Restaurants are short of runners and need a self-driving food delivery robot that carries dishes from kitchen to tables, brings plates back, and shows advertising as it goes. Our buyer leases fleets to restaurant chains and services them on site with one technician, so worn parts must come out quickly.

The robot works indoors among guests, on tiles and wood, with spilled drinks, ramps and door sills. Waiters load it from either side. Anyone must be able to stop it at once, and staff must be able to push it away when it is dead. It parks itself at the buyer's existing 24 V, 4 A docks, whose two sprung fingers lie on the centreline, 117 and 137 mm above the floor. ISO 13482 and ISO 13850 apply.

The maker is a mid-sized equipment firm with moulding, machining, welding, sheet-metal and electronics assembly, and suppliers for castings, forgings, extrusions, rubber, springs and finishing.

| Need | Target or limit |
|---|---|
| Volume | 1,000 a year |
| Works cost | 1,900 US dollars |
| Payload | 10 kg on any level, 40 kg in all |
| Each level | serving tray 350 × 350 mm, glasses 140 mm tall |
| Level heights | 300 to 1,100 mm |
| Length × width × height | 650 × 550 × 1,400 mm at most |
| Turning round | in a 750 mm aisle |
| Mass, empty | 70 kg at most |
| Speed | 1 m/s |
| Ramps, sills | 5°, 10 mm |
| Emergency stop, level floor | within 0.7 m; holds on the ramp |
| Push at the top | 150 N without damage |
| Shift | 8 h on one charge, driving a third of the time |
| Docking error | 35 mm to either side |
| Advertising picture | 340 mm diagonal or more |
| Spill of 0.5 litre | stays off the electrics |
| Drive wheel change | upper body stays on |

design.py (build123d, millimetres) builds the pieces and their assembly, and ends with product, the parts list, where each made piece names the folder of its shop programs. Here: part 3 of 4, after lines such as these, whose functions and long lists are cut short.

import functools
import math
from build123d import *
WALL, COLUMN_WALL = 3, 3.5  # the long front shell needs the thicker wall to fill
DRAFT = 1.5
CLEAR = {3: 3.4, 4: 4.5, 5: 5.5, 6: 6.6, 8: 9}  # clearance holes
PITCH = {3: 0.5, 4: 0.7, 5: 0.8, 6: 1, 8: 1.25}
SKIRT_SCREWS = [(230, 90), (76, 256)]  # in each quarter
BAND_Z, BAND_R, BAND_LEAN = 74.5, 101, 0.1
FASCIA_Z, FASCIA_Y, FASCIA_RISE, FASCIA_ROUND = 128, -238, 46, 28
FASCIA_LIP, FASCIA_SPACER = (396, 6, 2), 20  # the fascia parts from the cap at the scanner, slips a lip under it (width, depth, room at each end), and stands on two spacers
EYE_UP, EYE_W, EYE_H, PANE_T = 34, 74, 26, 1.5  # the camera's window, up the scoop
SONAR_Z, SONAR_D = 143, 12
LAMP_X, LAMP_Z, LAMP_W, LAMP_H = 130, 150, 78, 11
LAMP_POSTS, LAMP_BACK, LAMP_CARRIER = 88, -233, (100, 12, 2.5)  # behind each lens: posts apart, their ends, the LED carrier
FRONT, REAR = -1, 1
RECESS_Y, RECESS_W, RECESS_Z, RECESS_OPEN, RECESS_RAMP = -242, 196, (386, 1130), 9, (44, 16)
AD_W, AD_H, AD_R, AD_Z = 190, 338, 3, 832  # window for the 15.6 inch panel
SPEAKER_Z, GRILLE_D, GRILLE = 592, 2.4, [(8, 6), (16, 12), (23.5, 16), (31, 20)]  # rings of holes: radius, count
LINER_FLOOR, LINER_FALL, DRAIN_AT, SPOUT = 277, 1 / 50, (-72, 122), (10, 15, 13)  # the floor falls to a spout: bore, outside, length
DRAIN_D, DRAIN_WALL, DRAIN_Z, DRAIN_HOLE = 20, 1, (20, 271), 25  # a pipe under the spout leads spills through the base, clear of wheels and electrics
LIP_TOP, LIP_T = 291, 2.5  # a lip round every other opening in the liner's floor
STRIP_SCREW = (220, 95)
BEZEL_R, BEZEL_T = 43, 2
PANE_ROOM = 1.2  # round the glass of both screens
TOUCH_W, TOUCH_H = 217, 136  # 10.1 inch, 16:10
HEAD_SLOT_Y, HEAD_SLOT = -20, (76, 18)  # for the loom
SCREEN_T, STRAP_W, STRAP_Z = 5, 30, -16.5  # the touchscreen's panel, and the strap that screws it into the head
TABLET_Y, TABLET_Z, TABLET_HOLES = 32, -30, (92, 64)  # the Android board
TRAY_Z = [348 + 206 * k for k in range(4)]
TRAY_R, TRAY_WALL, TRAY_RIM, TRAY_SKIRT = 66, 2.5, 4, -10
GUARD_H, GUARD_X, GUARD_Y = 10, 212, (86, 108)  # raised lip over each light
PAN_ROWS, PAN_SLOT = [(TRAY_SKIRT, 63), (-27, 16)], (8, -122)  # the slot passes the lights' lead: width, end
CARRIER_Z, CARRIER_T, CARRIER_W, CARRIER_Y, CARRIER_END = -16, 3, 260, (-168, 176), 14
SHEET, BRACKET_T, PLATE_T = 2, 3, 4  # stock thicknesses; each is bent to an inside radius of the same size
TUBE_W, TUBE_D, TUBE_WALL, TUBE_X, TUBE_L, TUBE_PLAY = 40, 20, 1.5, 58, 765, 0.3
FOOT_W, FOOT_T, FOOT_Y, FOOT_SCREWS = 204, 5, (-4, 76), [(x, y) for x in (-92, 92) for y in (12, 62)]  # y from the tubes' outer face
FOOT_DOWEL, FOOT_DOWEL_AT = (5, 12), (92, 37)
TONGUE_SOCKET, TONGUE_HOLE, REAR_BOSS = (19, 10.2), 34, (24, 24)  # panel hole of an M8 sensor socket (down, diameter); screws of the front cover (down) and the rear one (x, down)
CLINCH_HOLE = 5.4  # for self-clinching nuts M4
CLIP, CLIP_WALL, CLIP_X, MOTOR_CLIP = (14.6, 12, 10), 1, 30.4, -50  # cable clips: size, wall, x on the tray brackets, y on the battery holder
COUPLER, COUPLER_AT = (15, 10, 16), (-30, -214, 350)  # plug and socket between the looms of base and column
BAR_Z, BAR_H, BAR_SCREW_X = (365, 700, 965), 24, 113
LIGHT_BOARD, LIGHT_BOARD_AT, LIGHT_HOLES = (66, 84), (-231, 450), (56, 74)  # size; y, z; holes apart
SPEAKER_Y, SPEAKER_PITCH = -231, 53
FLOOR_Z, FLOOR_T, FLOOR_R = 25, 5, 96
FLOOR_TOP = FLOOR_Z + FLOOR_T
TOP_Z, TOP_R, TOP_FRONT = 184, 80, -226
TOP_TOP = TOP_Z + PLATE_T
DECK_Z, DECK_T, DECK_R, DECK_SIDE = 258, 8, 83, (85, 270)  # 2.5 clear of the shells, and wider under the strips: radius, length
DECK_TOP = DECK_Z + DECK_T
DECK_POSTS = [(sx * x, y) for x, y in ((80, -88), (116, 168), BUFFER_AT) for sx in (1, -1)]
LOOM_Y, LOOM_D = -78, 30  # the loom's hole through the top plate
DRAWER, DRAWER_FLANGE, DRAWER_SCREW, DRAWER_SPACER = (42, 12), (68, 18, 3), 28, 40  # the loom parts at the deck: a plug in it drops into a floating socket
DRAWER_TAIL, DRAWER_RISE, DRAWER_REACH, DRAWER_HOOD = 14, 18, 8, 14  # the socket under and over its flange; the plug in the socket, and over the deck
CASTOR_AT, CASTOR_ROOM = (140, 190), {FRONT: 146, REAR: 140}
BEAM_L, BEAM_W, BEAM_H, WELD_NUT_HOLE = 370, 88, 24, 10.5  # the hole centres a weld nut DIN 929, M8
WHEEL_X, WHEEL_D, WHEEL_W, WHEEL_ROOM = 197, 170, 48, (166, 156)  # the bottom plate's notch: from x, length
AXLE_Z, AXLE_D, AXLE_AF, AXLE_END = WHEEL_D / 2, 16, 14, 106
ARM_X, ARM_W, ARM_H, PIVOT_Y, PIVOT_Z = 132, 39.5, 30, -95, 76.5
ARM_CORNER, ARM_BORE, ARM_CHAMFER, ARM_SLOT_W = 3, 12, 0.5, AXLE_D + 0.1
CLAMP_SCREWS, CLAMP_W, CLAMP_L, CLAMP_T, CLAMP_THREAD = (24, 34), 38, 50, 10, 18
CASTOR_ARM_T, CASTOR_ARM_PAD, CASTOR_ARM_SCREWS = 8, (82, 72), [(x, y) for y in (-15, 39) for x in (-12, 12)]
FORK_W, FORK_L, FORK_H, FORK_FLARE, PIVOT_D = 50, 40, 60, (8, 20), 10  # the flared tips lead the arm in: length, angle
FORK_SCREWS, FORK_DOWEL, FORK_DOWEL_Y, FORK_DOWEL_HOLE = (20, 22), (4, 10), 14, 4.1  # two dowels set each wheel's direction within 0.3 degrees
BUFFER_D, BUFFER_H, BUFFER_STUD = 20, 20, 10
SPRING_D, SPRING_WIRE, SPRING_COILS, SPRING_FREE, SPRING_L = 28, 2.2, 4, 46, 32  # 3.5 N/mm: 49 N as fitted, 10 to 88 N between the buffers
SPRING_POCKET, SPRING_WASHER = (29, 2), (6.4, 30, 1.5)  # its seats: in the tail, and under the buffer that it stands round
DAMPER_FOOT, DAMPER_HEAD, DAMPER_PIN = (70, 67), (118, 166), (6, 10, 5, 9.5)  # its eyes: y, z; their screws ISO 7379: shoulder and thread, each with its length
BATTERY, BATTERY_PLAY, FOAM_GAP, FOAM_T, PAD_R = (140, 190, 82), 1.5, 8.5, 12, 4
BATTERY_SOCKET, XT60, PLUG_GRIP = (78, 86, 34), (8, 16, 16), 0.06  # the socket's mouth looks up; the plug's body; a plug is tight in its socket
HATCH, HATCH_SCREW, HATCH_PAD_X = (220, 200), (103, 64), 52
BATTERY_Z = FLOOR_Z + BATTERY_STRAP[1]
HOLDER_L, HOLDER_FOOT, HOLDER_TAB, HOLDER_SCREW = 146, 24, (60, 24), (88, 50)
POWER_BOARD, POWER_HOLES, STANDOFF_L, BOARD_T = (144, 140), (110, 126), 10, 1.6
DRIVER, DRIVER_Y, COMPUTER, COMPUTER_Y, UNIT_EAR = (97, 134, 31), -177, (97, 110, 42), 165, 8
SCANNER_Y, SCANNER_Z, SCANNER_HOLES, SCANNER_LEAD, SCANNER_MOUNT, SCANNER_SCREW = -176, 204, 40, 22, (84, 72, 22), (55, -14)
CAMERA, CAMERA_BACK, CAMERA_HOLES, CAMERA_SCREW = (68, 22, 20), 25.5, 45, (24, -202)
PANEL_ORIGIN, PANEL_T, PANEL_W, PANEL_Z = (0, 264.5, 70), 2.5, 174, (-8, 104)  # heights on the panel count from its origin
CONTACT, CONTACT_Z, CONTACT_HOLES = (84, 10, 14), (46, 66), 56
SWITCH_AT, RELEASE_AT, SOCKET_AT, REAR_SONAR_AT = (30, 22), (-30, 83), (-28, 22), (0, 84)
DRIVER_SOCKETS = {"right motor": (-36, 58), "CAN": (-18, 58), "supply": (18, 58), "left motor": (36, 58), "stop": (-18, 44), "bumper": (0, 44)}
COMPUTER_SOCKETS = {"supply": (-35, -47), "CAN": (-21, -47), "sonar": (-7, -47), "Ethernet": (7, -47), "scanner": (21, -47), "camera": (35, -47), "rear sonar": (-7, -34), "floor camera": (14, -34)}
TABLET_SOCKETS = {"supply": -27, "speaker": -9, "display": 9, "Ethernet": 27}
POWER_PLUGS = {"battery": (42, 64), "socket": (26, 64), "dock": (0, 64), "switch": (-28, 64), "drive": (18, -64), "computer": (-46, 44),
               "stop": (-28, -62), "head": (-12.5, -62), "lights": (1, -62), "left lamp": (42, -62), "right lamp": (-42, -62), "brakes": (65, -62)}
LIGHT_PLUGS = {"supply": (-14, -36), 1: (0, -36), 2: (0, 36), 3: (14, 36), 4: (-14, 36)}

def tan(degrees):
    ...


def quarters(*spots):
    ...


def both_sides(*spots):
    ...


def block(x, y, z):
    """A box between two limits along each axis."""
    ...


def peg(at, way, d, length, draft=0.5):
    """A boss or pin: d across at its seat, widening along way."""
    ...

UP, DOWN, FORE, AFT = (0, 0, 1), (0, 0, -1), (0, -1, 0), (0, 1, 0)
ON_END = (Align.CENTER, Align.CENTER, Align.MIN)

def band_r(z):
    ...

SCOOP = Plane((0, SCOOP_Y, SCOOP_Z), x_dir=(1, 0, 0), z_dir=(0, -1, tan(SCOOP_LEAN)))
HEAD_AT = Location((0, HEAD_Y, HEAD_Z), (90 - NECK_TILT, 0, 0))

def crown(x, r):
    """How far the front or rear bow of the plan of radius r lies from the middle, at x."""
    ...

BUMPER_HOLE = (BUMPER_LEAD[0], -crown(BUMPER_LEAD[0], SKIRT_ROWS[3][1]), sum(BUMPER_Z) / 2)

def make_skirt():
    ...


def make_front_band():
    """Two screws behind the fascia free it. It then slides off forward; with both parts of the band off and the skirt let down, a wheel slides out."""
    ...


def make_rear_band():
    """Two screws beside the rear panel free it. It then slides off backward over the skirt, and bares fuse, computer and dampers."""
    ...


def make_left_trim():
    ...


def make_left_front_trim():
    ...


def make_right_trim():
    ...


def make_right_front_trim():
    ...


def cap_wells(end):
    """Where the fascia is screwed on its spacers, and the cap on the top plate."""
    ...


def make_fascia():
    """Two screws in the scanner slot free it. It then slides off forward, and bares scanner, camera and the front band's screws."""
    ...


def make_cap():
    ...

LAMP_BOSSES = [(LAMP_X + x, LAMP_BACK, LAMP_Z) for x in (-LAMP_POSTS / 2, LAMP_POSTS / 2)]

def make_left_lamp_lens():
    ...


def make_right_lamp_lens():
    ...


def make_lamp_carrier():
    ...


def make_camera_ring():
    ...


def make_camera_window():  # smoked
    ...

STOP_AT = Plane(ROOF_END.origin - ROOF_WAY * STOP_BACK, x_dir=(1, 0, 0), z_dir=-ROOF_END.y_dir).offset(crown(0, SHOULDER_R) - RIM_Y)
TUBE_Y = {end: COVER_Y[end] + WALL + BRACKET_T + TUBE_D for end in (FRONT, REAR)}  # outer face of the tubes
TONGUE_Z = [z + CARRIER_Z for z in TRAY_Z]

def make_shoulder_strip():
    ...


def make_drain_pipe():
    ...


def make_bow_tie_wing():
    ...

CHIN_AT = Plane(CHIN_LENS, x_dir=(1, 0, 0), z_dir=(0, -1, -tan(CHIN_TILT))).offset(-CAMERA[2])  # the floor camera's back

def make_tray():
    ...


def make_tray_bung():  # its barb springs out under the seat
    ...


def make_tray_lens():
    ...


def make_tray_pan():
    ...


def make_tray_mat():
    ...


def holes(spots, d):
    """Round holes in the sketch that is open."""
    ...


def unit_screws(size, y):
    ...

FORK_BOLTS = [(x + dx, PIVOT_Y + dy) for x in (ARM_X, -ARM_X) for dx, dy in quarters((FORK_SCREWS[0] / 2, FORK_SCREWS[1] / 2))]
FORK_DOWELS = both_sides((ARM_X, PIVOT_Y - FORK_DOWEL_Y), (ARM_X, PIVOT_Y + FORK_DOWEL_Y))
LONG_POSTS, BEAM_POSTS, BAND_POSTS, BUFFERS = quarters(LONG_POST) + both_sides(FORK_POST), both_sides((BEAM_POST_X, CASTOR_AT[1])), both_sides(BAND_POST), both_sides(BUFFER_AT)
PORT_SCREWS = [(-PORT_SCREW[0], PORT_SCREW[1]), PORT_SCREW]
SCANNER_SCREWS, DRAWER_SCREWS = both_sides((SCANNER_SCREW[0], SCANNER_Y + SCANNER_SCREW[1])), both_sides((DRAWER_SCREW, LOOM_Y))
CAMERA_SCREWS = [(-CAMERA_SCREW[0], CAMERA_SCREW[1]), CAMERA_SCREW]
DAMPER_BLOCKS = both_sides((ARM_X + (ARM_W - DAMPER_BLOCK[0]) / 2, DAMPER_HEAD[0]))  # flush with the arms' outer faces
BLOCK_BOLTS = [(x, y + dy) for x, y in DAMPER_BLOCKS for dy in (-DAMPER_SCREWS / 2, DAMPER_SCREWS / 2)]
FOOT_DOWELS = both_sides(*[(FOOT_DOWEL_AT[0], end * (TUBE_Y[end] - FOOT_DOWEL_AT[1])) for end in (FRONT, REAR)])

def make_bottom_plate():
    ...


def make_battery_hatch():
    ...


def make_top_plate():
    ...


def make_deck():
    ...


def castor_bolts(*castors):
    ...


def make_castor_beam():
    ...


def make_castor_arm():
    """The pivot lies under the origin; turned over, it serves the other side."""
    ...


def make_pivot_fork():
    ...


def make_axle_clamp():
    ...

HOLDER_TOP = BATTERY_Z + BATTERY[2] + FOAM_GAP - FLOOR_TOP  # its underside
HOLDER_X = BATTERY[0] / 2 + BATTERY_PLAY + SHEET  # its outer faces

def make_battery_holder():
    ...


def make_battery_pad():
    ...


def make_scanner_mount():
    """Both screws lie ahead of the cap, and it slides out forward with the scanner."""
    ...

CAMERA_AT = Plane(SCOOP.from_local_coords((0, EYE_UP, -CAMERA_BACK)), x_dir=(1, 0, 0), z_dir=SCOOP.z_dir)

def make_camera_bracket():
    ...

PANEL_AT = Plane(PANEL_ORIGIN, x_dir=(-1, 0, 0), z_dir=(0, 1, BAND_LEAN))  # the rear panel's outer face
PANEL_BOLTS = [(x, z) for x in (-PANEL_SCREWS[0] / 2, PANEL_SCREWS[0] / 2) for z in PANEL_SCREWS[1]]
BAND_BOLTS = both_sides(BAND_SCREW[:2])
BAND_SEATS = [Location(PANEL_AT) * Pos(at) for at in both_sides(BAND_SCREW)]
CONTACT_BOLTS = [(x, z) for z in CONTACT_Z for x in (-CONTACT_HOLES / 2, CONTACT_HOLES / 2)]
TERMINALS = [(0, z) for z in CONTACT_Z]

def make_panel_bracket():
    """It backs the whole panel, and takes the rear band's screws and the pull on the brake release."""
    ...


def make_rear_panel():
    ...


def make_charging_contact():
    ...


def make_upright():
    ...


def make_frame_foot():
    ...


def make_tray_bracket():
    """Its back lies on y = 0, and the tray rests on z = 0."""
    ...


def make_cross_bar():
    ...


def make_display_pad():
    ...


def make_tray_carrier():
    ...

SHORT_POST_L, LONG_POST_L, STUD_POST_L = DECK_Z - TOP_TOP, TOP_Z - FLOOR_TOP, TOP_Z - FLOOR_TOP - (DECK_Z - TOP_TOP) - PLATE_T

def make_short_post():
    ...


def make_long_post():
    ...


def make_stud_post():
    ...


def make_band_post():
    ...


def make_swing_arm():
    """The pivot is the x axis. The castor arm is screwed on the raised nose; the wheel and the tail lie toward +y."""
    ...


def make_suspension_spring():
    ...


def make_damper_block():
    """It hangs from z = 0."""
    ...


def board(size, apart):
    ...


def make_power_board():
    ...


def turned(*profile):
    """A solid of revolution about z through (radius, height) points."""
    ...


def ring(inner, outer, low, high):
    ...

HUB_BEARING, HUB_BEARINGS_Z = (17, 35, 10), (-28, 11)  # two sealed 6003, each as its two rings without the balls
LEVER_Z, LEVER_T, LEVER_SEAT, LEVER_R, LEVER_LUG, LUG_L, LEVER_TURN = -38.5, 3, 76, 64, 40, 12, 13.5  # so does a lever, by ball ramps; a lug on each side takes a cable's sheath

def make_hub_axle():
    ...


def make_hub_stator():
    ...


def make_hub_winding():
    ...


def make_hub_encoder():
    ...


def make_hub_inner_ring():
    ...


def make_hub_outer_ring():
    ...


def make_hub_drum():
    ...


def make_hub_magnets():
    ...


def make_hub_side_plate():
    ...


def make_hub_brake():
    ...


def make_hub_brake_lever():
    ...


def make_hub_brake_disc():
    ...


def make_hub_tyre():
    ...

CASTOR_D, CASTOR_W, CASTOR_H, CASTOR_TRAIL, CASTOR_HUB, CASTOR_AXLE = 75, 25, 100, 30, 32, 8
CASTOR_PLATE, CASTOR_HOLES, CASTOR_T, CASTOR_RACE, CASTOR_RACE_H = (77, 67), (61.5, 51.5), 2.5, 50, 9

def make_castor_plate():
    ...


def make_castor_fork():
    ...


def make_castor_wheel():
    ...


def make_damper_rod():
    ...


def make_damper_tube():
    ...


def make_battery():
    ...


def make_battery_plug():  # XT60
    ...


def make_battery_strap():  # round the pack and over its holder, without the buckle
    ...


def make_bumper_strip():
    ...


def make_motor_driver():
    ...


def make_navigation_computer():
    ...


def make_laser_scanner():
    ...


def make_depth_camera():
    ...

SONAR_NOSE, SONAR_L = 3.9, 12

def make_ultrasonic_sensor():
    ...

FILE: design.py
def make_lamp_strip():  # its tape is on z = 0, and the LEDs shine toward +z
    with BuildPart() as strip:
        Box(LAMP_W - 3, 8, 0.5, align=ON_END)
        with GridLocations(8.3, 0, 9, 1):
            Box(3.5, 2.8, 2, align=ON_END)
    return strip.part


def make_tray_strip():
    with BuildPart() as strip:
        Box(0.5, 2 * GUARD_Y[0] - 4, 8, align=(Align.MIN, Align.CENTER, Align.CENTER))
        with GridLocations(0, 16.6, 1, 10):
            Box(2, 5, 5, align=(Align.MIN, Align.CENTER, Align.CENTER))
    return strip.part


def make_touchscreen():
    """The glass stands in the bezel's window; the panel is taped behind it."""
    with BuildPart() as panel:
        add(block((-TOUCH_W / 2, TOUCH_W / 2), (-TOUCH_H / 2, TOUCH_H / 2), (-BEZEL_T, 0)))
        with Locations((0, 0, -BEZEL_T - SCREEN_T / 2)):
            Box(TOUCH_W + 14, TOUCH_H + 14, SCREEN_T)
    return panel.part


def make_android_board():
    with BuildPart() as computer:
        add(board((TABLET_HOLES[0] + 8, TABLET_HOLES[1] + 8), TABLET_HOLES))
        with Locations((0, 8, BOARD_T)):
            Box(40, 36, 10, align=ON_END)
            with Locations((0, 0, 10)):
                with GridLocations(5, 0, 7, 1):
                    Box(3, 36, 14, mode=Mode.SUBTRACT)  # heat sink
        with Locations([(x, -29, BOARD_T) for x in TABLET_SOCKETS.values()]):
            Box(14, 12, 8, align=ON_END)
    return computer.part


def make_advertising_display():
    """The glass stands in the column's window; the 15.6 inch panel lies behind the wall."""
    with BuildPart() as display:
        with BuildSketch():
            RectangleRounded(AD_W - 2 * PANE_ROOM, AD_H - 2 * PANE_ROOM, AD_R - PANE_ROOM)
        extrude(amount=-COLUMN_WALL)
        with Locations((0, 0, -COLUMN_WALL - 2.75)):
            Box(AD_W + 15, AD_H + 14, 5.5)
    return display.part


def make_speaker():  # the flange's face is z = 0
    with BuildPart() as speaker:
        with BuildSketch():
            RectangleRounded(SPEAKER_PITCH + 9, SPEAKER_PITCH + 9, 5)
            holes(quarters((SPEAKER_PITCH / 2, SPEAKER_PITCH / 2)), 3.6)
        extrude(amount=-1.5)
        add(turned((0, -21), (15, -21), (15, -12), (19, -12), (29, -1.5), (0, -1.5)))
        add(turned((0, -5), (6, -8), (26, 0), (0, 0)), mode=Mode.SUBTRACT)
    return speaker.part


# ---- Panel parts: the panel's face is z = 0
STOP_D, STOP_COLLAR, STOP_HEAD, STOP_RISE, STOP_TRAVEL, STOP_DEEP = 16, 20, 30, 27, 4, 28
SWITCH_D, SOCKET_D = 23, 12


def make_stop_body():
    return turned((0, -9.5), (STOP_D / 2, -9.5), (STOP_D / 2, 0), (STOP_COLLAR / 2, 0), (STOP_COLLAR / 2, 4), (STOP_COLLAR / 2 - 1, 5), (6.7, 5), (6.7, 0), (0, 0))


def make_stop_head():
    with BuildPart() as head:
        add(turned((0, STOP_TRAVEL + 0.2), (6.55, STOP_TRAVEL + 0.2), (6.55, 13), (STOP_HEAD / 2, 13), (STOP_HEAD / 2, STOP_RISE), (0, STOP_RISE)))
        fillet(head.edges().filter_by(GeomType.CIRCLE).sort_by(Axis.Z)[-1], 7)
    return head.part


def make_stop_nut():
    return ring(STOP_D, STOP_COLLAR, -COLUMN_WALL - 4, -COLUMN_WALL)


def make_stop_contacts():
    with BuildPart() as contacts:
        with Locations((0, 0, -12.5)):
            Box(STOP_COLLAR, STOP_COLLAR, 6)
        fillet(contacts.edges().filter_by(Axis.Z), 2)
        with Locations((0, 0, -STOP_DEEP)):
            with GridLocations(8.8, 0, 2, 1):
                Box(8.5, 17.8, STOP_DEEP - 15.5, align=ON_END)
            with GridLocations(8.8, 13.3, 2, 2):
                Box(2.8, 0.5, 12)
    return contacts.part


def make_main_switch():
    with BuildPart() as switch:
        add(turned((0, -17), (SWITCH_D / 2, -17), (SWITCH_D / 2, -8), (SWITCH_D / 2 + 0.5, -PANEL_T), (SWITCH_D / 2, -PANEL_T), (SWITCH_D / 2, 0), (13, 0), (12.5, 2.2), (9.6, 2.2), (9, 5), (0, 5)))
        with Locations((0, -3.5, -21), (0, 3.5, -21)):
            Box(6.3, 0.8, 8)
    return switch.part


def make_charge_socket():
    return turned((0, -18.5), (4, -18.5), (4, -14), (SOCKET_D / 2, -14), (SOCKET_D / 2, 0), (6.9, 0), (6.9, 2), (3.15, 2), (3.15, -8), (1.2, -8), (1.2, 0), (0, 0))


def hexagon(af, bore, low, high):
    with BuildPart() as nut:
        with BuildSketch(Plane.XY.offset(low)):
            RegularPolygon(af / 2, 6, major_radius=False)
            if bore:
                Circle(bore / 2, mode=Mode.SUBTRACT)
        extrude(amount=high - low)
    return nut.part


def make_socket_nut():
    return hexagon(14, SOCKET_D, -PANEL_T - 4.3, -PANEL_T)


# ---- Brake release: a handle that pulls two cables, and springs back unless its key is turned
RELEASE_L, RELEASE_STEM, RELEASE_GRIP, RELEASE_PULL, RELEASE_BEND, RELEASE_RUN, RELEASE_WIRE, SHEATH_D = 55, (6, 30), (34, 9, 6), 15, 40, 150, 2.7, 5


def make_release_body():
    r, bore = SOCKET_D / 2, RELEASE_STEM[0] / 2 + 0.05
    with BuildPart() as body:
        add(turned((0, -RELEASE_L), (r, -RELEASE_L), (r, 0), (r + 2, 0), (r + 2, 2), (bore, 2), (bore, -RELEASE_STEM[1] - 1), (0, -RELEASE_STEM[1] - 1)))
        add([peg((s * RELEASE_WIRE, 0, -RELEASE_L), UP, 2, RELEASE_L - RELEASE_STEM[1], 0) for s in (1, -1)], mode=Mode.SUBTRACT)
    return body.part


def make_release_handle():
    r, top = RELEASE_STEM[0] / 2, CONTACT[2] - 1  # it stays behind the charging contacts
    with BuildPart() as handle:
        add(turned((0, -RELEASE_STEM[1]), (r, -RELEASE_STEM[1]), (r, 2), (SOCKET_D / 2, 2), (SOCKET_D / 2, top), (0, top)))
        with BuildSketch(Plane.XY.offset(top)):
            SlotOverall(*RELEASE_GRIP[:2])
        extrude(amount=-RELEASE_GRIP[2])
        with Locations((0, 0, top)):
            Box(1.5, 6, 16, mode=Mode.SUBTRACT)  # keyway
    return handle.part


# ---- M8 sensor connector (IEC 61076-2-104), 3 poles, without its contacts; the panel's face is z = 0
M8_FLANGE, M8_NECK, M8_FACE, M8_TAIL, M8_REACH, M8_PLUG_L = 13, 10, 3, 12, 6.5, 43
M8_PLUG_END = M8_FACE - M8_REACH + M8_PLUG_L


def make_tray_socket():
    return turned((0, -M8_TAIL - 3), (2.4, -M8_TAIL - 3), (2.4, -M8_TAIL), (M8_NECK / 2, -M8_TAIL), (M8_NECK / 2, 0), (M8_FLANGE / 2, 0), (M8_FLANGE / 2, M8_FACE),
                  (4, M8_FACE), (4, M8_FACE - M8_REACH - 1), (0, M8_FACE - M8_REACH - 1))


def make_tray_socket_nut():
    return hexagon(12, M8_NECK, -BRACKET_T - 2.5, -BRACKET_T)


def make_tray_plug():
    tip, end = M8_FACE - M8_REACH, M8_PLUG_END
    return turned((0, tip), (3.6, tip), (4, tip + 0.4), (4, M8_FACE), (5, M8_FACE), (5, tip + 11), (6.25, tip + 11), (6.25, end - 10), (5.4, end - 10), (5.4, end), (0, end))


# ---- Plug and socket between the two looms; the socket's foot is stuck on the lowest cross bar
def make_loom_socket():
    wide, deep, high = COUPLER
    with BuildPart() as socket:
        Box(*COUPLER, align=ON_END)
        add(block((-wide / 2, wide / 2), (-TUBE_Y[FRONT] - COUPLER_AT[1], 0), (4, high)))
        with Locations((0, 0, high)):
            Box(wide - 2, deep - 2, high, mode=Mode.SUBTRACT)
    return socket.part


def make_loom_plug():
    wide, deep, high = COUPLER
    with BuildPart() as plug:
        Box(*COUPLER, align=ON_END)
        Box(wide - 2, deep - 2 + PLUG_GRIP, high - 1)
    return plug.part


# ---- Drawer connector between base and deck, without its contacts; each flange lies on z = 0
def drawer_flange():
    with BuildPart() as flange:
        with BuildSketch():
            RectangleRounded(*DRAWER_FLANGE[:2], 3)
            holes(both_sides((DRAWER_SCREW, 0)), CLEAR[4])
        extrude(amount=DRAWER_FLANGE[2])
    return flange.part


def make_deck_socket():
    with BuildPart() as socket:
        with BuildSketch(Plane.XY.offset(-DRAWER_TAIL)):
            RectangleRounded(*DRAWER, 1.5)
        extrude(amount=DRAWER_TAIL + DRAWER_RISE)
        with Locations((0, 0, DRAWER_RISE)):
            Box(DRAWER[0] - 3, DRAWER[1] - 3, 2 * (DRAWER_REACH + 1), mode=Mode.SUBTRACT)
        chamfer(socket.faces().sort_by(Axis.Z)[-1].inner_wires()[0].edges(), 1)
        add(drawer_flange())
    return socket.part


def make_deck_plug():
    mouth = TOP_TOP + DRAWER_SPACER + DRAWER_RISE - DECK_TOP
    with BuildPart() as plug:
        with Locations((0, 0, mouth - DRAWER_REACH)):
            Box(DRAWER[0] - 3.2, DRAWER[1] - 3.2, DRAWER_REACH + 1, align=ON_END)
        chamfer(plug.edges().group_by(Axis.Z)[0], 1.5)
        with BuildSketch(Plane.XY.offset(mouth + 1)):
            RectangleRounded(*DRAWER, 1.5)
        extrude(amount=DRAWER_HOOD - mouth - 1)
        add(drawer_flange())
    return plug.part


# ================================================================ Standard parts
BUTTON_HEADS = {3: (5.7, 1.65, 2), 4: (7.6, 2.2, 2.5), 5: (9.5, 2.75, 3), 6: (10.5, 3.3, 4), 8: (14, 4.4, 5)}  # ISO 7380: diameter, height, key
PAN_HEADS = {2.9: (5.5, 2.4), 4.2: (8, 3.5)}
LOCK_NUTS = {8: (13, 6.8, 9.2)}  # ISO 7040: across flats, body, height
STANDOFF_D, WELD_NUT_H, SUNK_HEAD, SPACER_THREAD = 4.2, 6.5, 9, 8
TAG_HOLE, TAG_RING, TAG_T, TAG_BEND, TAG_TAIL, TAG_W, TAG_EYE, TAG_ANGLE = 4.3, 7, 0.3, 5.5, 8.5, 3.5, 1.6, 45  # solder tag M4, 10 A
LOCK_WASHER_D, LOCK_WASHER_T = 7, 1.2  # DIN 7980, M4, of square section


def button_screw(d, length):
    wide, high, key = BUTTON_HEADS[d]
    with BuildPart() as screw:
        add(turned((0, -length), (0.38 * d, -length), (d / 2, 0.12 * d - length), (d / 2, 0), (wide / 2, 0), (wide / 2, 0.15 * high), (0.45 * wide, 0.4 * high), (0.32 * wide, 0.82 * high), (0.2 * wide, high), (0, high)))
        add(hexagon(key, 0, 0.4 * high, high), mode=Mode.SUBTRACT)
    return screw.part


def tapping_screw(d, length):
    wide, high = PAN_HEADS[d]
    with BuildPart() as screw:
        add(turned((0, -length), (0.1 * d, -length), (d / 2, 0.8 * d - length), (d / 2, 0), (wide / 2, 0), (wide / 2, 0.55 * high), (0.33 * wide, high), (0, high)))
        with Locations((0, 0, high), Location((0, 0, high), (0, 0, 90))):
            Box(0.5 * wide, 0.12 * wide, high, mode=Mode.SUBTRACT)
    return screw.part


def make_band_screw():  # ISO 10642, M4 x 12
    with BuildPart() as screw:
        add(turned((0, -12), (1.6, -12), (2, -11.6), (2, 2 - SUNK_HEAD / 2), (SUNK_HEAD / 2, 0), (0, 0)))
        add(hexagon(2.5, 0, -1.8, 0), mode=Mode.SUBTRACT)
    return screw.part

def dowel(d, length):  # ISO 2338
    return turned((0, 0), (0.4 * d, 0), (d / 2, d / 10), (d / 2, length - d / 10), (0.4 * d, length), (0, length))


def make_buffer():  # rubber stop with one M6 stud
    return turned((0, -BUFFER_STUD), (2.4, -BUFFER_STUD), (3, 0.6 - BUFFER_STUD), (3, 0), (BUFFER_D / 2, 0), (BUFFER_D / 2, BUFFER_H), (0, BUFFER_H))


def make_pivot_screw():  # ISO 7379, 10 x 50, M8
    with BuildPart() as screw:
        add(turned((0, -FORK_W - 13), (3.2, -FORK_W - 13), (4, -FORK_W - 12), (4, -FORK_W), (PIVOT_D / 2 - 0.015, -FORK_W), (PIVOT_D / 2 - 0.015, 0), (8, 0), (8, 7), (0, 7)))
        add(hexagon(5, 0, 3, 7), mode=Mode.SUBTRACT)
    return screw.part


def make_damper_screw():  # ISO 7379, 6 x 10, M5; the shoulder seats on z = 0
    d, shoulder, thread, length = DAMPER_PIN
    with BuildPart() as screw:
        add(turned((0, -length), (thread / 2 - 0.5, -length), (thread / 2, 0.5 - length), (thread / 2, -2.4), (1.93, -2.4), (1.93, 0), (d / 2, 0), (d / 2, shoulder), (5, shoulder), (5, shoulder + 4.5), (0, shoulder + 4.5)))
        add(hexagon(3, 0, shoulder + 2.1, shoulder + 4.5), mode=Mode.SUBTRACT)
    return screw.part


def spacer(length):  # hexagon, 7 across flats, M4 at both ends, with its stud under z = 0
    relief, hanging = 1.5 * PITCH[4], (Align.CENTER, Align.CENTER, Align.MAX)
    with BuildPart() as pillar:
        Cylinder(4.13, length, align=ON_END)
        chamfer(pillar.edges().filter_by(GeomType.CIRCLE), 0.56)
        with BuildSketch():
            RegularPolygon(7 / 2, 6, major_radius=False, rotation=30)
        extrude(amount=length, mode=Mode.INTERSECT)
        with Locations((0, 0, length)):
            Hole(4 / 2, SPACER_THREAD)
        Cylinder(4 / 2 - 0.65 * PITCH[4], relief, align=hanging)
        with Locations((0, 0, -relief)):
            Cylinder(4 / 2, SPACER_THREAD - relief, align=hanging)
        chamfer(pillar.edges().group_by(Axis.Z)[0], 0.6 * PITCH[4])
    return pillar.part


def make_spring_washer():
    return ring(*SPRING_WASHER[:2], 0, SPRING_WASHER[2])


def make_solder_tag():  # its tail rises on the side of +x
    bend, eye = (TAG_BEND, 0, TAG_T / 2), TAG_TAIL - TAG_W / 2
    with BuildPart() as tag:
        Cylinder(TAG_RING / 2, TAG_T, align=ON_END)
        with Locations((TAG_BEND / 2, 0, 0)):
            Box(TAG_BEND, TAG_W, TAG_T, align=ON_END)
        with Locations(Location(bend, (90, 0, 0))):
            Cylinder(TAG_T / 2, TAG_W)
        with Locations(Location(bend, (0, -TAG_ANGLE, 0))):
            with Locations((eye / 2, 0, 0)):
                Box(eye, TAG_W, TAG_T)
            with Locations((eye, 0, 0)):
                Cylinder(TAG_W / 2, TAG_T)
                Hole(TAG_EYE / 2)
        Hole(TAG_HOLE / 2)
    return tag.part


def make_lock_washer():  # pressed flat
    with BuildPart() as washer:
        add(ring(LOCK_WASHER_D - 2 * LOCK_WASHER_T, LOCK_WASHER_D, 0, LOCK_WASHER_T))
        with Locations(Location((LOCK_WASHER_D / 2, 0, LOCK_WASHER_T / 2), (30, 0, 0))):  # the slanting split
            Box(LOCK_WASHER_D / 2, 0.25, 4 * LOCK_WASHER_T, mode=Mode.SUBTRACT)
    return washer.part


def lock_nut(d):
    af, body, high = LOCK_NUTS[d]
    with BuildPart() as nut:
        add([hexagon(af, d, 0, body), ring(d, af - 1, body, high)])
    return nut.part


def make_weld_nut():  # DIN 929, M8, with its centring collar
    with BuildPart() as nut:
        add([hexagon(14, 8, 0, WELD_NUT_H), ring(8, WELD_NUT_HOLE - 0.1, -0.8, 0)])
    return nut.part


def make_clinch_nut():  # M4
    return turned((2, -0.9), (CLINCH_HOLE / 2, -0.9), (CLINCH_HOLE / 2, 0), (3.95, 0), (3.95, 2), (2, 2))


def make_cable_clip():
    """Sticks on z = 0; the cables run along y, and go in through the slit."""
    with BuildPart() as clip:
        with BuildSketch(Plane.XZ):
            with Locations((0, CLIP[2] / 2)):
                RectangleRounded(CLIP[0], CLIP[2], 1.5)
                RectangleRounded(CLIP[0] - 2 * CLIP_WALL, CLIP[2] - 2 * CLIP_WALL, 0.5, mode=Mode.SUBTRACT)
            with Locations((0, CLIP[2])):
                Rectangle(1.2, 3 * CLIP_WALL, mode=Mode.SUBTRACT)
        extrude(amount=CLIP[1] / 2, both=True)
    return clip.part


def make_pivot_bush():
    return turned((5.02, -9), (5.5, -9), (ARM_BORE / 2, -8.2), (ARM_BORE / 2, 0), (9, 0), (9, 1), (5.02, 1))


def make_standoff():
    return ring(3, STANDOFF_D, 0, STANDOFF_L)


def snap_bushing(d, t, bore):
    r = d / 2
    return turned((bore / 2, -t - 2.5), (r - 0.4, -t - 2.5), (r + 0.4, -t), (r, -t), (r, 0), (r + 2, 0), (r + 2, 1.5), (bore / 2, 1.5))


# ================================================================ Assembly
def facing(point, way, x_dir=None):
    return Location(Plane(point, x_dir=x_dir, z_dir=way))


def driven(screw, spots, z=None, way=UP, on=Location()):
    """Copies of a screw with their heads toward way."""
    return [on * facing(spot if z is None else (*spot[:2], z), way) * screw for spot in spots]


def copies(name, count, first=1):
    return [f"{name}-{k}" for k in range(first, first + count)]


def put(names, way=UP, travel=40):
    return {"put": [names] if isinstance(names, str) else names, "from": list(Vector(way).normalized()), "travel": travel}


def group(name, first, *steps):
    return {"group": name, "steps": [{"put": [first]}, *steps]}


def lead(d, *corners, colour="black", end="frame", bend=None):
    """A cable along straight runs, with a bend at each corner, of 3.5 diameters' radius unless it is given."""
    spots = [Vector(c) for c in corners]
    ways = [(b - a).normalized() for a, b in zip(spots, spots[1:])]
    through = [(spots[0], ways[0])]
    for corner, before, after in zip(spots[1:], ways, ways[1:]):
        reach = (bend or 3.5 * d) * tan(before.get_angle(after) / 2)
        through += [(corner - before * reach, before), (corner + after * reach, after)]
    through = [["frame", list(p), list(way)] for p, way in through] + [[end, list(spots[-1]), list(ways[-1])]]
    return {"d": d, "finish": f"{colour} rubber", "through": through}


def motor_run(side):
    """The two corners between which a motor's lead lies along the battery holder."""
    return Vector(side * (HOLDER_X + 5), -84, 124), Vector(side * (HOLDER_X + 5), 0, AXLE_Z)


def motor_clip(side):
    high, low = motor_run(side)
    on = high + (low - high) * (MOTOR_CLIP - high.Y) / (low.Y - high.Y)
    return facing((side * HOLDER_X, on.Y, on.Z), (side, 0, 0), (low - high).cross(Vector(1, 0, 0)))


def cables():
    board_z, run_y = FLOOR_TOP + HOLDER_TOP + STANDOFF_L + BOARD_T, COUPLER_AT[1]
    plug = lambda name, z=board_z + 7: (*POWER_PLUGS[name], z)  # from above
    entry_z = board_z + 4.5
    clamp = lambda name, y, dx=0: (POWER_PLUGS[name][0] + dx, y, entry_z)  # screw terminals, from the board's edge
    driver = lambda name, z=FLOOR_TOP + DRIVER[2] - 6, dx=0: (DRIVER_SOCKETS[name][0] + dx, DRIVER_Y + DRIVER_SOCKETS[name][1], z)
    computer = lambda name, z=FLOOR_TOP + COMPUTER[2] - 6: (COMPUTER_SOCKETS[name][0], COMPUTER_Y + COMPUTER_SOCKETS[name][1], z)
    panel = lambda x, y, z: PANEL_AT.from_local_coords((x, y, z))
    head = lambda x, y, z: Plane(HEAD_AT).from_local_coords((x, y, z))
    lights = lambda name, past=0: (-LIGHT_PLUGS[name][0], LIGHT_BOARD_AT[0] + 5, LIGHT_BOARD_AT[1] + LIGHT_PLUGS[name][1] + math.copysign(5 + past, LIGHT_PLUGS[name][1]))
    socket = lambda x, z: [(x, LOOM_Y, z), (x, LOOM_Y, TOP_TOP + DRAWER_SPACER - DRAWER_TAIL)]  # up through the top plate into the deck's socket
    loom = lambda x, wide: [(x, LOOM_Y - DRAWER[1] / 2, DECK_TOP + 10), (x, -115, DECK_TOP + 10), (wide, run_y, DECK_TOP + 10)]  # from the deck's plug, forward under the duct
    tablet = lambda name: [head(TABLET_SOCKETS[name], HEAD_SLOT_Y, -56), head(TABLET_SOCKETS[name], HEAD_SLOT_Y, TABLET_Z + 5.6), head(TABLET_SOCKETS[name], TABLET_Y - 35, TABLET_Z + 5.6)]
    (battery_x, battery_y, battery_z), pair = BATTERY_SOCKET, ((1, "red"), (-1, "black"))
    below, above, stop_x, head_x = COUPLER_AT[2], COUPLER_AT[2] + 2 * COUPLER[2], COUPLER_AT[0] - 3.5, TABLET_SOCKETS["supply"]
    camera, chin = (at.from_local_coords((CAMERA[0] / 2, 0, CAMERA[2] / 2)) for at in (CAMERA_AT, CHIN_AT))
    tag_tip = Vector(TAG_BEND, 0) + Vector(TAG_TAIL, 0).rotate(Axis.Z, TAG_ANGLE)  # aside and up from the terminal screw
    leads = [
        *[lead(3.5, (battery_x, battery_y - s * 3.6, BATTERY_Z + battery_z + XT60[2]), (battery_x, battery_y - s * 3.6, entry_z), clamp("battery", 103 - s * 3.6, s * 2.5), clamp("battery", 68, s * 2.5), colour=c)
          for s, c in pair],
        *[lead(3.5, clamp("drive", -68, -s * 2.5), driver("supply", entry_z, -s * 2.5), driver("supply", dx=-s * 2.5), colour=c) for s, c in pair],
        *[lead(3.5, panel(SWITCH_AT[0], SWITCH_AT[1] + s * 3.5, -25), (s * 2.5 - 28, 110, 86 + s * 3.5), clamp("switch", 110, s * 2.5), clamp("switch", 68, s * 2.5), colour="red") for s in (1, -1)],
        lead(4, panel(*SOCKET_AT, -18.5), (28, 110, 86), clamp("socket", 110), clamp("socket", 68)),
        *[lead(3, panel(-s * tag_tip.X, z, -tag_tip.Y), panel(-s * tag_tip.X, z, -15), clamp("dock", 235, s * 2.5), clamp("dock", 68, s * 2.5), colour=c)
          for s, z, c in zip((-1, 1), CONTACT_Z, ("black", "red"))],
        *[lead(6, driver(name), driver(name, motor_run(s)[0].Z), *motor_run(s), (s * AXLE_END, 0, AXLE_Z), end=arm) for s, name, arm in ((1, "left motor", "left arm"), (-1, "right motor", "right arm"))],
        lead(3, plug("brakes"), plug("brakes", 150), driver("stop", 150), driver("stop"), colour="yellow"),
        lead(3, BUMPER_HOLE, (BUMPER_HOLE[0], -253, BUMPER_HOLE[2]), (BUMPER_HOLE[0], -253, 80), driver("bumper", 80), driver("bumper"), colour="grey"),
        lead(4, plug("computer"), plug("computer", 160), computer("supply", 160), computer("supply")),
        lead(4, computer("CAN"), computer("CAN", 169), (-40, -60, 169), driver("CAN", 150), driver("CAN"), colour="grey"),
        lead(4, computer("scanner"), computer("scanner", 168), (24, -100, 168), (0, SCANNER_Y + SCANNER_LEAD, 164), (0, SCANNER_Y + SCANNER_LEAD, SCANNER_Z)),
        lead(4, computer("camera"), computer("camera", 175), (42, -192, 175), (54, camera.Y, camera.Z), camera),
        lead(3, computer("sonar"), computer("sonar", 176), (-30, -100, 176), (-30, -190, 150), (0, -228, SONAR_Z), (0, SONAR_Y + SONAR_L, SONAR_Z), colour="grey"),
        lead(3, computer("rear sonar"), computer("rear sonar", 150), panel(*REAR_SONAR_AT, -40), panel(*REAR_SONAR_AT, REAR_SONAR_OUT - SONAR_L), colour="grey"),
        *[lead(3, plug(name), plug(name, 157), (s * 60, -140, 157), (s * 110, LAMP_BACK - 2, 172), (s * 110, LAMP_BACK - 2, LAMP_Z + 4)) for s, name in ((1, "left lamp"), (-1, "right lamp"))],
        lead(4.5, plug("stop"), plug("stop", 149), *socket(-9, 178), colour="yellow"), lead(4.5, *loom(-14, stop_x), (stop_x, run_y, below), colour="yellow"),
        *[lead(2, (stop_x + 1.25 * sx, run_y + 1.25 * sy, above), (stop_x + 1.25 * sx, run_y + 1.25 * sy, 1088), STOP_AT.from_local_coords((1.25 * sx - 20, -32, -44 - 1.5 * sy)),
               STOP_AT.from_local_coords((4.4 * sx, 6.65 * sy, -44 - 1.5 * sy)), STOP_AT.from_local_coords((4.4 * sx, 6.65 * sy, -34)), colour="yellow") for sx, sy in quarters((1, 1))],
        lead(4, plug("head"), plug("head", 149), *socket(-4, 178)), lead(4, *loom(-7, head_x), (head_x, run_y, below)), lead(4, (head_x, run_y, above), *tablet("supply")),
        lead(4, plug("lights"), plug("lights", 149), *socket(1, 178)), lead(4, *loom(0, 14), (14, run_y, 350), lights("supply", 20), lights("supply")),
        lead(4, computer("Ethernet"), computer("Ethernet", 162), *socket(6, 162), colour="blue"), lead(4, *loom(7, TABLET_SOCKETS["Ethernet"]), *tablet("Ethernet"), colour="blue"),
        lead(3, computer("floor camera"), computer("floor camera", 158), *socket(10.5, 158)),
        lead(3, *loom(14, 33), head(33, HEAD_SLOT_Y, -56), head(33, HEAD_SLOT_Y, -26), head(52, -40, -26), head(50, chin.Y, chin.Z), head(*chin)),
        lead(3, (TABLET_SOCKETS["display"], RECESS_Y + 9, AD_Z), (TABLET_SOCKETS["display"], run_y, AD_Z), *tablet("display")),
        lead(3, (TABLET_SOCKETS["speaker"], run_y, SPEAKER_Z + 12), *tablet("speaker")),
        lead(2, head(STRAP_W, TABLET_Y + 31, TABLET_Z + BOARD_T), head(STRAP_W, TABLET_Y + 31, -BEZEL_T - SCREEN_T), colour="orange"),
    ]
    for s, side in ((1, "left"), (-1, "right")):  # the brake release: a sheath from the panel to the brake's lug, and in it a wire from handle to lever
        mouth, lever = panel(RELEASE_AT[0] - s * RELEASE_WIRE, RELEASE_AT[1], -RELEASE_L), lambda y: (s * (WHEEL_X + LEVER_Z), y, AXLE_Z + LEVER_R)
        route = [mouth, *[(x, RELEASE_RUN, mouth.Z - (mouth.Y - RELEASE_RUN) * BAND_LEAN) for x in (mouth.X, s * 100)], lever(80)]
        sheath, wire = lead(SHEATH_D, *route, lever(LEVER_LUG + LUG_L / 2), end=f"{side} arm", bend=RELEASE_BEND), lead(1.5, *route, lever(0), colour="grey", end=f"{side} brake lever", bend=RELEASE_BEND)
        wire["through"].insert(0, ["release handle", list(mouth + PANEL_AT.z_dir * (RELEASE_L - RELEASE_STEM[1])), list(-PANEL_AT.z_dir)])
        leads += [sheath, wire]
    face = BRACKET_T + TUBE_D - TUBE_Y[FRONT]
    for level, (z, tongue) in enumerate(zip(TRAY_Z, TONGUE_Z), 1):
        hole, side, low, strip_x, cups = tongue - TONGUE_SOCKET[0], -math.copysign(21, LIGHT_PLUGS[level][0]), z + CARRIER_Z - 5, STRIP_AT.position.X + 3, face - M8_TAIL - 4.5
        riser = [lights(level, 12), (side, run_y, SPEAKER_Z - 50), (side, cups, SPEAKER_Z + 60), (0, cups, hole - 25)] if level > 2 else []
        to_strip = lambda s, y: [(s * 150, y, low), (s * (strip_x - 7), y, z - 10), (s * strip_x, y, z - 1)]
        # the lowest tray's lead has a loop of 200 mm, so that it is plugged in with the tray held 120 mm up; the others' spare length lies in their pans
        loop = [(x, y, LIP_TOP + 10) for x, y in ((-35, -130), (-35, -95), (35, -95), (35, PAN_SLOT[1] - 8), (0, PAN_SLOT[1] - 8))] if level == 1 else []
        leads += [lead(3, lights(level), *riser, (0, cups, hole)), lead(3, *to_strip(1, 45)[::-1], *to_strip(-1, 45)),
                  lead(3.5, (0, face + M8_PLUG_END, hole), (0, face + M8_PLUG_END + 8, hole), *loop, (0, PAN_SLOT[1] - 8, low), (0, -45, low), *to_strip(1, -45))]
    return leads


SONAR_Y, REAR_SONAR_OUT = -crown(0, band_r(SONAR_Z)), SONAR_NOSE - PANEL_T
STRIP_AT = Location((GUARD_X + TRAY_WALL + 3 * tan(DRAFT), 0, 3), (0, DRAFT, 0))

if __name__ == "__main__":
    half_turn, sides = Rot(0, 0, 180), (1, -1)
    m3x8, m4x8, m4x12, m5x10, m6x12, m6x16, m6x20, m6x25, m8x16 = (button_screw(*size) for size in ((3, 8), (4, 8), (4, 12), (5, 10), (6, 12), (6, 16), (6, 20), (6, 25), (8, 16)))
    st3x9, st3x13, st3x19, st4x16 = (tapping_screw(*size) for size in ((2.9, 9.5), (2.9, 13), (2.9, 19), (4.2, 16)))
    short_post, long_post, stud_post, band_post, buffer = make_short_post(), make_long_post(), make_stud_post(), make_band_post(), make_buffer()
    fork, arm, bush, clamp, castor_arm, brake, brake_disc = make_pivot_fork(), make_swing_arm(), make_pivot_bush(), make_axle_clamp(), make_castor_arm(), make_hub_brake(), make_hub_brake_disc()
    axle, stator, winding, encoder, inner_ring, outer_ring = make_hub_axle(), make_hub_stator(), make_hub_winding(), make_hub_encoder(), make_hub_inner_ring(), make_hub_outer_ring()
    drum, magnets, side_plate, tyre, pivot_screw, pivot_nut = make_hub_drum(), make_hub_magnets(), make_hub_side_plate(), make_hub_tyre(), make_pivot_screw(), lock_nut(8)
    castor_plate, castor_fork, castor_wheel, standoff, contact = make_castor_plate(), make_castor_fork(), make_castor_wheel(), make_standoff(), make_charging_contact()
    strip, foot, upright, bracket, bar, wing, pad = make_shoulder_strip(), make_frame_foot(), make_upright(), make_tray_bracket(), make_cross_bar(), make_bow_tie_wing(), make_display_pad()
    tray, carrier, pan, lens, led_strip, mat, plate_bushing = make_tray(), make_tray_carrier(), make_tray_pan(), make_tray_lens(), make_tray_strip(), make_tray_mat(), snap_bushing(LOOM_D, PLATE_T, LOOM_D - 3)
    clinch_nut, clip, panel_nut, sonar, depth_camera, bung = make_clinch_nut(), make_cable_clip(), make_socket_nut(), make_ultrasonic_sensor(), make_depth_camera(), make_tray_bung()
    spring, washer, damper_rod, damper_tube, damper_screw, damper_block = make_suspension_spring(), make_spring_washer(), make_damper_rod(), make_damper_tube(), make_damper_screw(), make_damper_block()
    brake_lever, fascia_spacer, socket_spacer, tag, lock_washer = make_hub_brake_lever(), spacer(FASCIA_SPACER), spacer(DRAWER_SPACER), make_solder_tag(), make_lock_washer()
    tray_socket, tray_socket_nut, tray_plug, lamp_carrier, lamp_strip = make_tray_socket(), make_tray_socket_nut(), make_tray_plug(), make_lamp_carrier(), make_lamp_strip()

    hubs = [facing((s * WHEEL_X, 0, AXLE_Z), (s, 0, 0), (0, s, 0)) for s in sides]
    castor_spots = [(s * CASTOR_AT[0], end * CASTOR_AT[1]) for end in (FRONT, REAR) for s in sides]
    castors = [Pos(x, y, CASTOR_H) for x, y in castor_spots]
    frames = [Pos(0, -TUBE_Y[FRONT], 0), Pos(0, TUBE_Y[REAR], 0) * half_turn]
    levels = [Pos(0, 0, z) for z in TRAY_Z]
    panel, stop, chin, board_z = Location(PANEL_AT), Location(STOP_AT), HEAD_AT * Location(CHIN_AT), FLOOR_TOP + HOLDER_TOP + STANDOFF_L
    lamps = [facing((s * LAMP_X, LAMP_BACK, LAMP_Z), FORE, (1, 0, 0)) for s in sides]
    sockets = [facing((0, BRACKET_T + TUBE_D - TUBE_Y[FRONT], z - TONGUE_SOCKET[0]), AFT, (1, 0, 0)) for z in TONGUE_Z]
    on_front = lambda y, z, turn=0: Location((0, y, z), (90, 0, turn))
    board_holes = quarters((POWER_HOLES[0] / 2, POWER_HOLES[1] / 2))
    low_seat, high_seat, socket_z = FLOOR_TOP + SPRING_WASHER[2], TOP_Z - STUD_POST_L - SPRING_WASHER[2], TOP_TOP + DRAWER_SPACER
    damper_way, damper_x = Vector(0, *DAMPER_HEAD) - Vector(0, *DAMPER_FOOT), ARM_X + (ARM_W + DAMPER_PIN[1]) / 2

    assembly = Compound(children=[
        Pos(0, 0, FLOOR_Z) * make_bottom_plate(),  # Bottom plate-1
        Pos(0, DRIVER_Y, FLOOR_TOP) * make_motor_driver(),  # Motor driver-1
        Pos(0, COMPUTER_Y, FLOOR_TOP) * make_navigation_computer(),  # Navigation computer-1
        *driven(m4x8, unit_screws(DRIVER, DRIVER_Y) + unit_screws(COMPUTER, COMPUTER_Y), FLOOR_TOP + SHEET),  # Unit screw with thread lock
        Pos(0, 0, BATTERY_Z) * make_battery(),  # Battery-1
        Pos(0, 0, BATTERY_Z) * Pos(BATTERY_SOCKET) * make_battery_plug(),  # Battery plug-1
        Pos() * make_battery_strap(),  # Battery strap-1
        *[Location((s * HATCH_PAD_X, 0, FLOOR_Z), (0, 0, 90)) * pad for s in sides],  # Hatch pad
        Pos(0, 0, FLOOR_Z - SHEET) * make_battery_hatch(),  # Battery hatch-1
        *driven(m4x8, quarters(HATCH_SCREW), FLOOR_Z - SHEET, DOWN),  # Hatch screw with thread lock
        Pos(0, 0, BATTERY_Z + BATTERY[2]) * make_battery_pad(),  # Battery pad-1
        Pos(0, 0, FLOOR_TOP) * make_battery_holder(),  # Battery holder-1
        *driven(m4x8, quarters(HOLDER_SCREW), FLOOR_TOP + SHEET),  # Holder screw with thread lock
        *[motor_clip(s) * clip for s in sides],  # Motor lead clip
        *[Pos(x, y, board_z - STANDOFF_L) * standoff for x, y in board_holes],  # Standoff
        Pos(0, 0, board_z) * make_power_board(),  # Power board-1
        *driven(m3x8, board_holes, board_z + BOARD_T),  # Power board screw
        Pos() * make_panel_bracket(),  # Panel bracket-1
        *driven(m4x8, PORT_SCREWS, FLOOR_TOP + BRACKET_T),  # Panel bracket screw
        *driven(clinch_nut, PANEL_BOLTS + BAND_BOLTS, -PANEL_T - BRACKET_T, DOWN, panel),  # Panel nut
        panel * make_rear_panel(),  # Rear panel-1
        *driven(m4x8, PANEL_BOLTS, 0, on=panel),  # Rear panel screw
        *[panel * Pos(0, z) * contact for z in CONTACT_Z],  # Charging contact
        *driven(m4x8, CONTACT_BOLTS, -PANEL_T, DOWN, panel),  # Contact screw
        *[panel * facing((*at, 0), DOWN, (s, 0, 0)) * tag for s, at in zip(sides, TERMINALS)],  # Contact tag
        *driven(lock_washer, TERMINALS, -TAG_T, DOWN, panel),  # Terminal washer
        *driven(m4x8, TERMINALS, -TAG_T - LOCK_WASHER_T, DOWN, panel),  # Terminal screw
        panel * Pos(*SWITCH_AT) * make_main_switch(),  # Main switch-1
        panel * Pos(*RELEASE_AT) * make_release_body(),  # Brake release body-1
        panel * Pos(*RELEASE_AT) * make_release_handle(),  # Brake release handle-1
        panel * Pos(*RELEASE_AT, -BRACKET_T) * panel_nut,  # Brake release nut-1
        panel * Pos(*REAR_SONAR_AT, REAR_SONAR_OUT) * sonar,  # Rear ultrasonic sensor-1
        panel * Pos(*SOCKET_AT) * make_charge_socket(),  # Charge socket-1
        panel * Pos(*SOCKET_AT) * panel_nut,  # Charge socket nut-1

        *[Pos(s * ARM_X, PIVOT_Y, FLOOR_TOP) * fork for s in sides],  # Pivot fork
        *driven(dowel(*FORK_DOWEL), FORK_DOWELS, FLOOR_Z),  # Fork dowel
        *driven(m5x10, FORK_BOLTS, FLOOR_TOP + PLATE_T),  # Fork screw with thread lock
        *[Pos(s * ARM_X, PIVOT_Y, PIVOT_Z) * arm for s in sides],  # Swing arm
        Pos(ARM_X, PIVOT_Y, CASTOR_H) * castor_arm,  # Castor arm-1
        Location((-ARM_X, PIVOT_Y, CASTOR_H + CASTOR_ARM_T), (0, 180, 0)) * castor_arm,  # Castor arm-2
        *driven(m6x20, [(s * ARM_X + x, PIVOT_Y + y) for s in sides for x, y in CASTOR_ARM_SCREWS], CASTOR_H + CASTOR_ARM_T),  # Castor arm screw with thread lock
        *[facing((s * ARM_X + k * ARM_W / 2, PIVOT_Y, PIVOT_Z), (k, 0, 0)) * bush for s in sides for k in sides],  # Pivot bush
        *[facing((s * (ARM_X + FORK_W / 2), PIVOT_Y, PIVOT_Z), (s, 0, 0)) * pivot_screw for s in sides],  # Pivot screw
        *[facing((s * (ARM_X - FORK_W / 2), PIVOT_Y, PIVOT_Z), (-s, 0, 0)) * pivot_nut for s in sides],  # Pivot nut
        *[Pos(s * ARM_X, 0, AXLE_Z + AXLE_AF / 2) * clamp for s in sides],  # Axle clamp
        *driven(m6x25, [(s * ARM_X + x, y) for s in sides for x, y in quarters((CLAMP_SCREWS[0] / 2, CLAMP_SCREWS[1] / 2))], AXLE_Z + AXLE_AF / 2 + CLAMP_T),  # Clamp screw with thread lock
        *[hub * axle for hub in hubs],  # Hub motor axle
        *[hub * stator for hub in hubs],  # Hub motor stator
        *[hub * winding for hub in hubs],  # Hub motor winding
        *[hub * encoder for hub in hubs],  # Hub motor encoder
        *[hub * Pos(0, 0, z) * inner_ring for hub in hubs for z in HUB_BEARINGS_Z],  # Hub bearing inner ring
        *[hub * Pos(0, 0, z) * outer_ring for hub in hubs for z in HUB_BEARINGS_Z],  # Hub bearing outer ring
        *[hub * drum for hub in hubs],  # Hub motor rotor
        *[hub * magnets for hub in hubs],  # Hub motor magnets
        *[hub * side_plate for hub in hubs],  # Hub motor side plate
        *[hub * tyre for hub in hubs],  # Tyre
        *[hub * brake for hub in hubs],  # Hub motor brake
        *[hub * brake_disc for hub in hubs],  # Hub motor brake disc
        *[hub * brake_lever for hub in hubs],  # Hub motor brake lever
        *driven(buffer, BUFFERS, low_seat),  # Droop buffer
        *driven(stud_post, BUFFERS, TOP_Z, DOWN),  # Buffer post
        *driven(buffer, BUFFERS, high_seat, DOWN),  # Bump buffer
        *[Pos(x, y, z) * washer for z in (FLOOR_TOP, high_seat) for x, y in BUFFERS],  # Spring seat washer
        *[Pos(x, y, z) * spring for z in (low_seat, high_seat - SPRING_L) for x, y in BUFFERS],  # Suspension spring
        *[facing((s * damper_x, *DAMPER_FOOT), (s, 0, 0), damper_way) * damper_rod for s in sides],  # Damper rod
        *[facing((s * damper_x, *DAMPER_HEAD), (s, 0, 0), -damper_way) * damper_tube for s in sides],  # Damper tube
        *[facing((s * (ARM_X + ARM_W / 2), *eye_at), (s, 0, 0)) * damper_screw for eye_at in (DAMPER_FOOT, DAMPER_HEAD) for s in sides],  # Damper screw with thread lock
        *[Pos(x, y, TOP_Z) * damper_block for x, y in DAMPER_BLOCKS],  # Damper block
        *driven(m4x12, BLOCK_BOLTS, TOP_TOP),  # Damper block screw with thread lock

        *[Pos(x, y, FLOOR_TOP) * short_post for x, y in BEAM_POSTS],  # Beam post
        *[Pos(x, y, FLOOR_TOP) * long_post for x, y in LONG_POSTS],  # Long post
        *[Pos(x, y, FLOOR_TOP) * band_post for x, y in BAND_POSTS],  # Band post
        *driven(m6x16, BEAM_POSTS + LONG_POSTS + BAND_POSTS, FLOOR_Z, DOWN),  # Bottom plate screw with thread lock
        Pos(0, CASTOR_AT[1], CASTOR_H) * make_castor_beam(),  # Castor beam-1
        *[at * castor_plate for at in castors],  # Castor plate
        *[at * castor_fork for at in castors],  # Castor fork
        *[at * castor_wheel for at in castors],  # Castor wheel
        *driven(make_weld_nut(), castor_bolts(*castor_spots[2:]), CASTOR_H + PLATE_T),  # Weld nut
        *driven(m8x16, castor_bolts(*castor_spots), CASTOR_H - CASTOR_T, DOWN),  # Castor screw with thread lock
        *[Pos(x, y, CASTOR_H + PLATE_T) * stud_post for x, y in BEAM_POSTS],  # Stud post
        Pos(0, 0, TOP_Z) * make_top_plate(),  # Top plate-1
        *driven(m6x16, BEAM_POSTS + LONG_POSTS, TOP_TOP),  # Top plate screw with thread lock
        *[Pos(0, y, TOP_TOP) * plate_bushing for y in (LOOM_Y, SCANNER_Y + SCANNER_LEAD)],  # Plate bushing
        *[Pos(x, y, TOP_TOP) * short_post for x, y in DECK_POSTS],  # Deck post
        *driven(m6x16, [at for at in DECK_POSTS if at not in BUFFERS], TOP_Z, DOWN),  # Deck post screw with thread lock
        *driven(socket_spacer, DRAWER_SCREWS, TOP_TOP),  # Socket spacer
        Pos(0, LOOM_Y, socket_z) * make_deck_socket(),  # Deck socket-1
        *driven(m4x8, DRAWER_SCREWS, socket_z + DRAWER_FLANGE[2]),  # Deck socket screw
        *driven(fascia_spacer, cap_wells(FRONT), TOP_TOP),  # Fascia spacer
        Pos(*DRAIN_AT, FLOOR_TOP) * snap_bushing(DRAIN_HOLE, FLOOR_T, DRAIN_D - 0.4),  # Lower drain grommet-1
        Pos(*DRAIN_AT, TOP_TOP) * snap_bushing(DRAIN_HOLE, PLATE_T, DRAIN_D - 0.4),  # Upper drain grommet-1
        Pos(*DRAIN_AT, DRAIN_Z[0]) * make_drain_pipe(),  # Drain pipe-1
        Pos() * make_camera_bracket(),  # Camera bracket-1
        *driven(m4x8, CAMERA_SCREWS, TOP_TOP + SHEET),  # Camera bracket screw

        Location(CAMERA_AT) * depth_camera,  # Depth camera-1
        *driven(m3x8, [(s * CAMERA_HOLES / 2, 0) for s in sides], -SHEET, DOWN, Location(CAMERA_AT)),  # Camera screw
        Pos(0, SCANNER_Y, TOP_TOP) * make_scanner_mount(),  # Scanner mount-1
        *driven(m4x8, SCANNER_SCREWS, TOP_TOP + SHEET),  # Scanner mount screw
        Pos(0, SCANNER_Y, SCANNER_Z) * make_laser_scanner(),  # Laser scanner-1
        *driven(m3x8, quarters((SCANNER_HOLES / 2, SCANNER_HOLES / 2)), -SHEET, DOWN, Pos(0, SCANNER_Y, SCANNER_Z)),  # Scanner screw

        Pos() * make_skirt(),  # Skirt-1
        *driven(m4x8, quarters(*SKIRT_SCREWS), FLOOR_Z - WALL, DOWN),  # Skirt screw
        Pos() * make_bumper_strip(),  # Bumper strip-1
        Pos() * make_front_band(),  # Front band-1
        *driven(m4x12, BAND_POSTS, FASCIA_Z),  # Front band screw
        Pos() * make_rear_band(),  # Rear band-1
        *[at * make_band_screw() for at in BAND_SEATS],  # Rear band screw
        Pos() * make_left_front_trim(),  # Left front trim-1
        Pos() * make_right_front_trim(),  # Right front trim-1
        Pos() * make_left_trim(),  # Left trim-1
        Pos() * make_right_trim(),  # Right trim-1
        Pos() * make_cap(),  # Base cap-1
        *driven(m4x8, cap_wells(REAR), TOP_TOP + WALL),  # Cap screw
        Pos() * make_fascia(),  # Fascia-1
        *driven(m4x8, cap_wells(FRONT), TOP_TOP + FASCIA_SPACER + WALL),  # Fascia screw
        Pos() * make_left_lamp_lens(),  # Left lamp lens-1
        Pos() * make_right_lamp_lens(),  # Right lamp lens-1
        *[at * lamp_carrier for at in lamps],  # Lamp carrier
        *[at * lamp_strip for at in lamps],  # Lamp LED strip
        *driven(st3x9, both_sides(*LAMP_BOSSES), way=AFT, on=Pos(0, LAMP_CARRIER[2], 0)),  # Lamp screw
        Location(SCOOP) * Pos(0, EYE_UP, -WALL - PANE_T) * make_camera_window(),  # Camera window-1
        Location(SCOOP) * Pos(0, EYE_UP, -WALL) * make_camera_ring(),  # Camera ring-1
        facing((0, SONAR_Y, SONAR_Z), FORE) * sonar,  # Ultrasonic sensor-1

        Pos(0, 0, DECK_Z) * make_deck(),  # Deck-1
        *driven(m6x16, DECK_POSTS, DECK_TOP),  # Deck screw with thread lock
        Pos(0, LOOM_Y, DECK_TOP) * make_deck_plug(),  # Deck plug-1
        *driven(m4x8, DRAWER_SCREWS, DECK_TOP + DRAWER_FLANGE[2]),  # Deck plug screw
        *driven(dowel(*FOOT_DOWEL), FOOT_DOWELS, DECK_TOP + FOOT_T - FOOT_DOWEL[1]),  # Foot dowel
        *[turn * strip for turn in (Pos(), half_turn)],  # Shoulder strip
        *driven(st3x19, quarters(STRIP_SCREW), DECK_Z, DOWN),  # Strip screw
        *[at * Pos(0, 0, DECK_TOP) * foot for at in frames],  # Frame foot
        *[at * Pos(s * TUBE_X, TUBE_D / 2, DECK_TOP) * upright for at in frames for s in sides],  # Upright
        *[at * Pos(0, TUBE_D, z) * bracket for at in frames for z in TONGUE_Z],  # Tray bracket
        *[on_front(-TUBE_Y[FRONT], z) * bar for z in BAR_Z],  # Cross bar
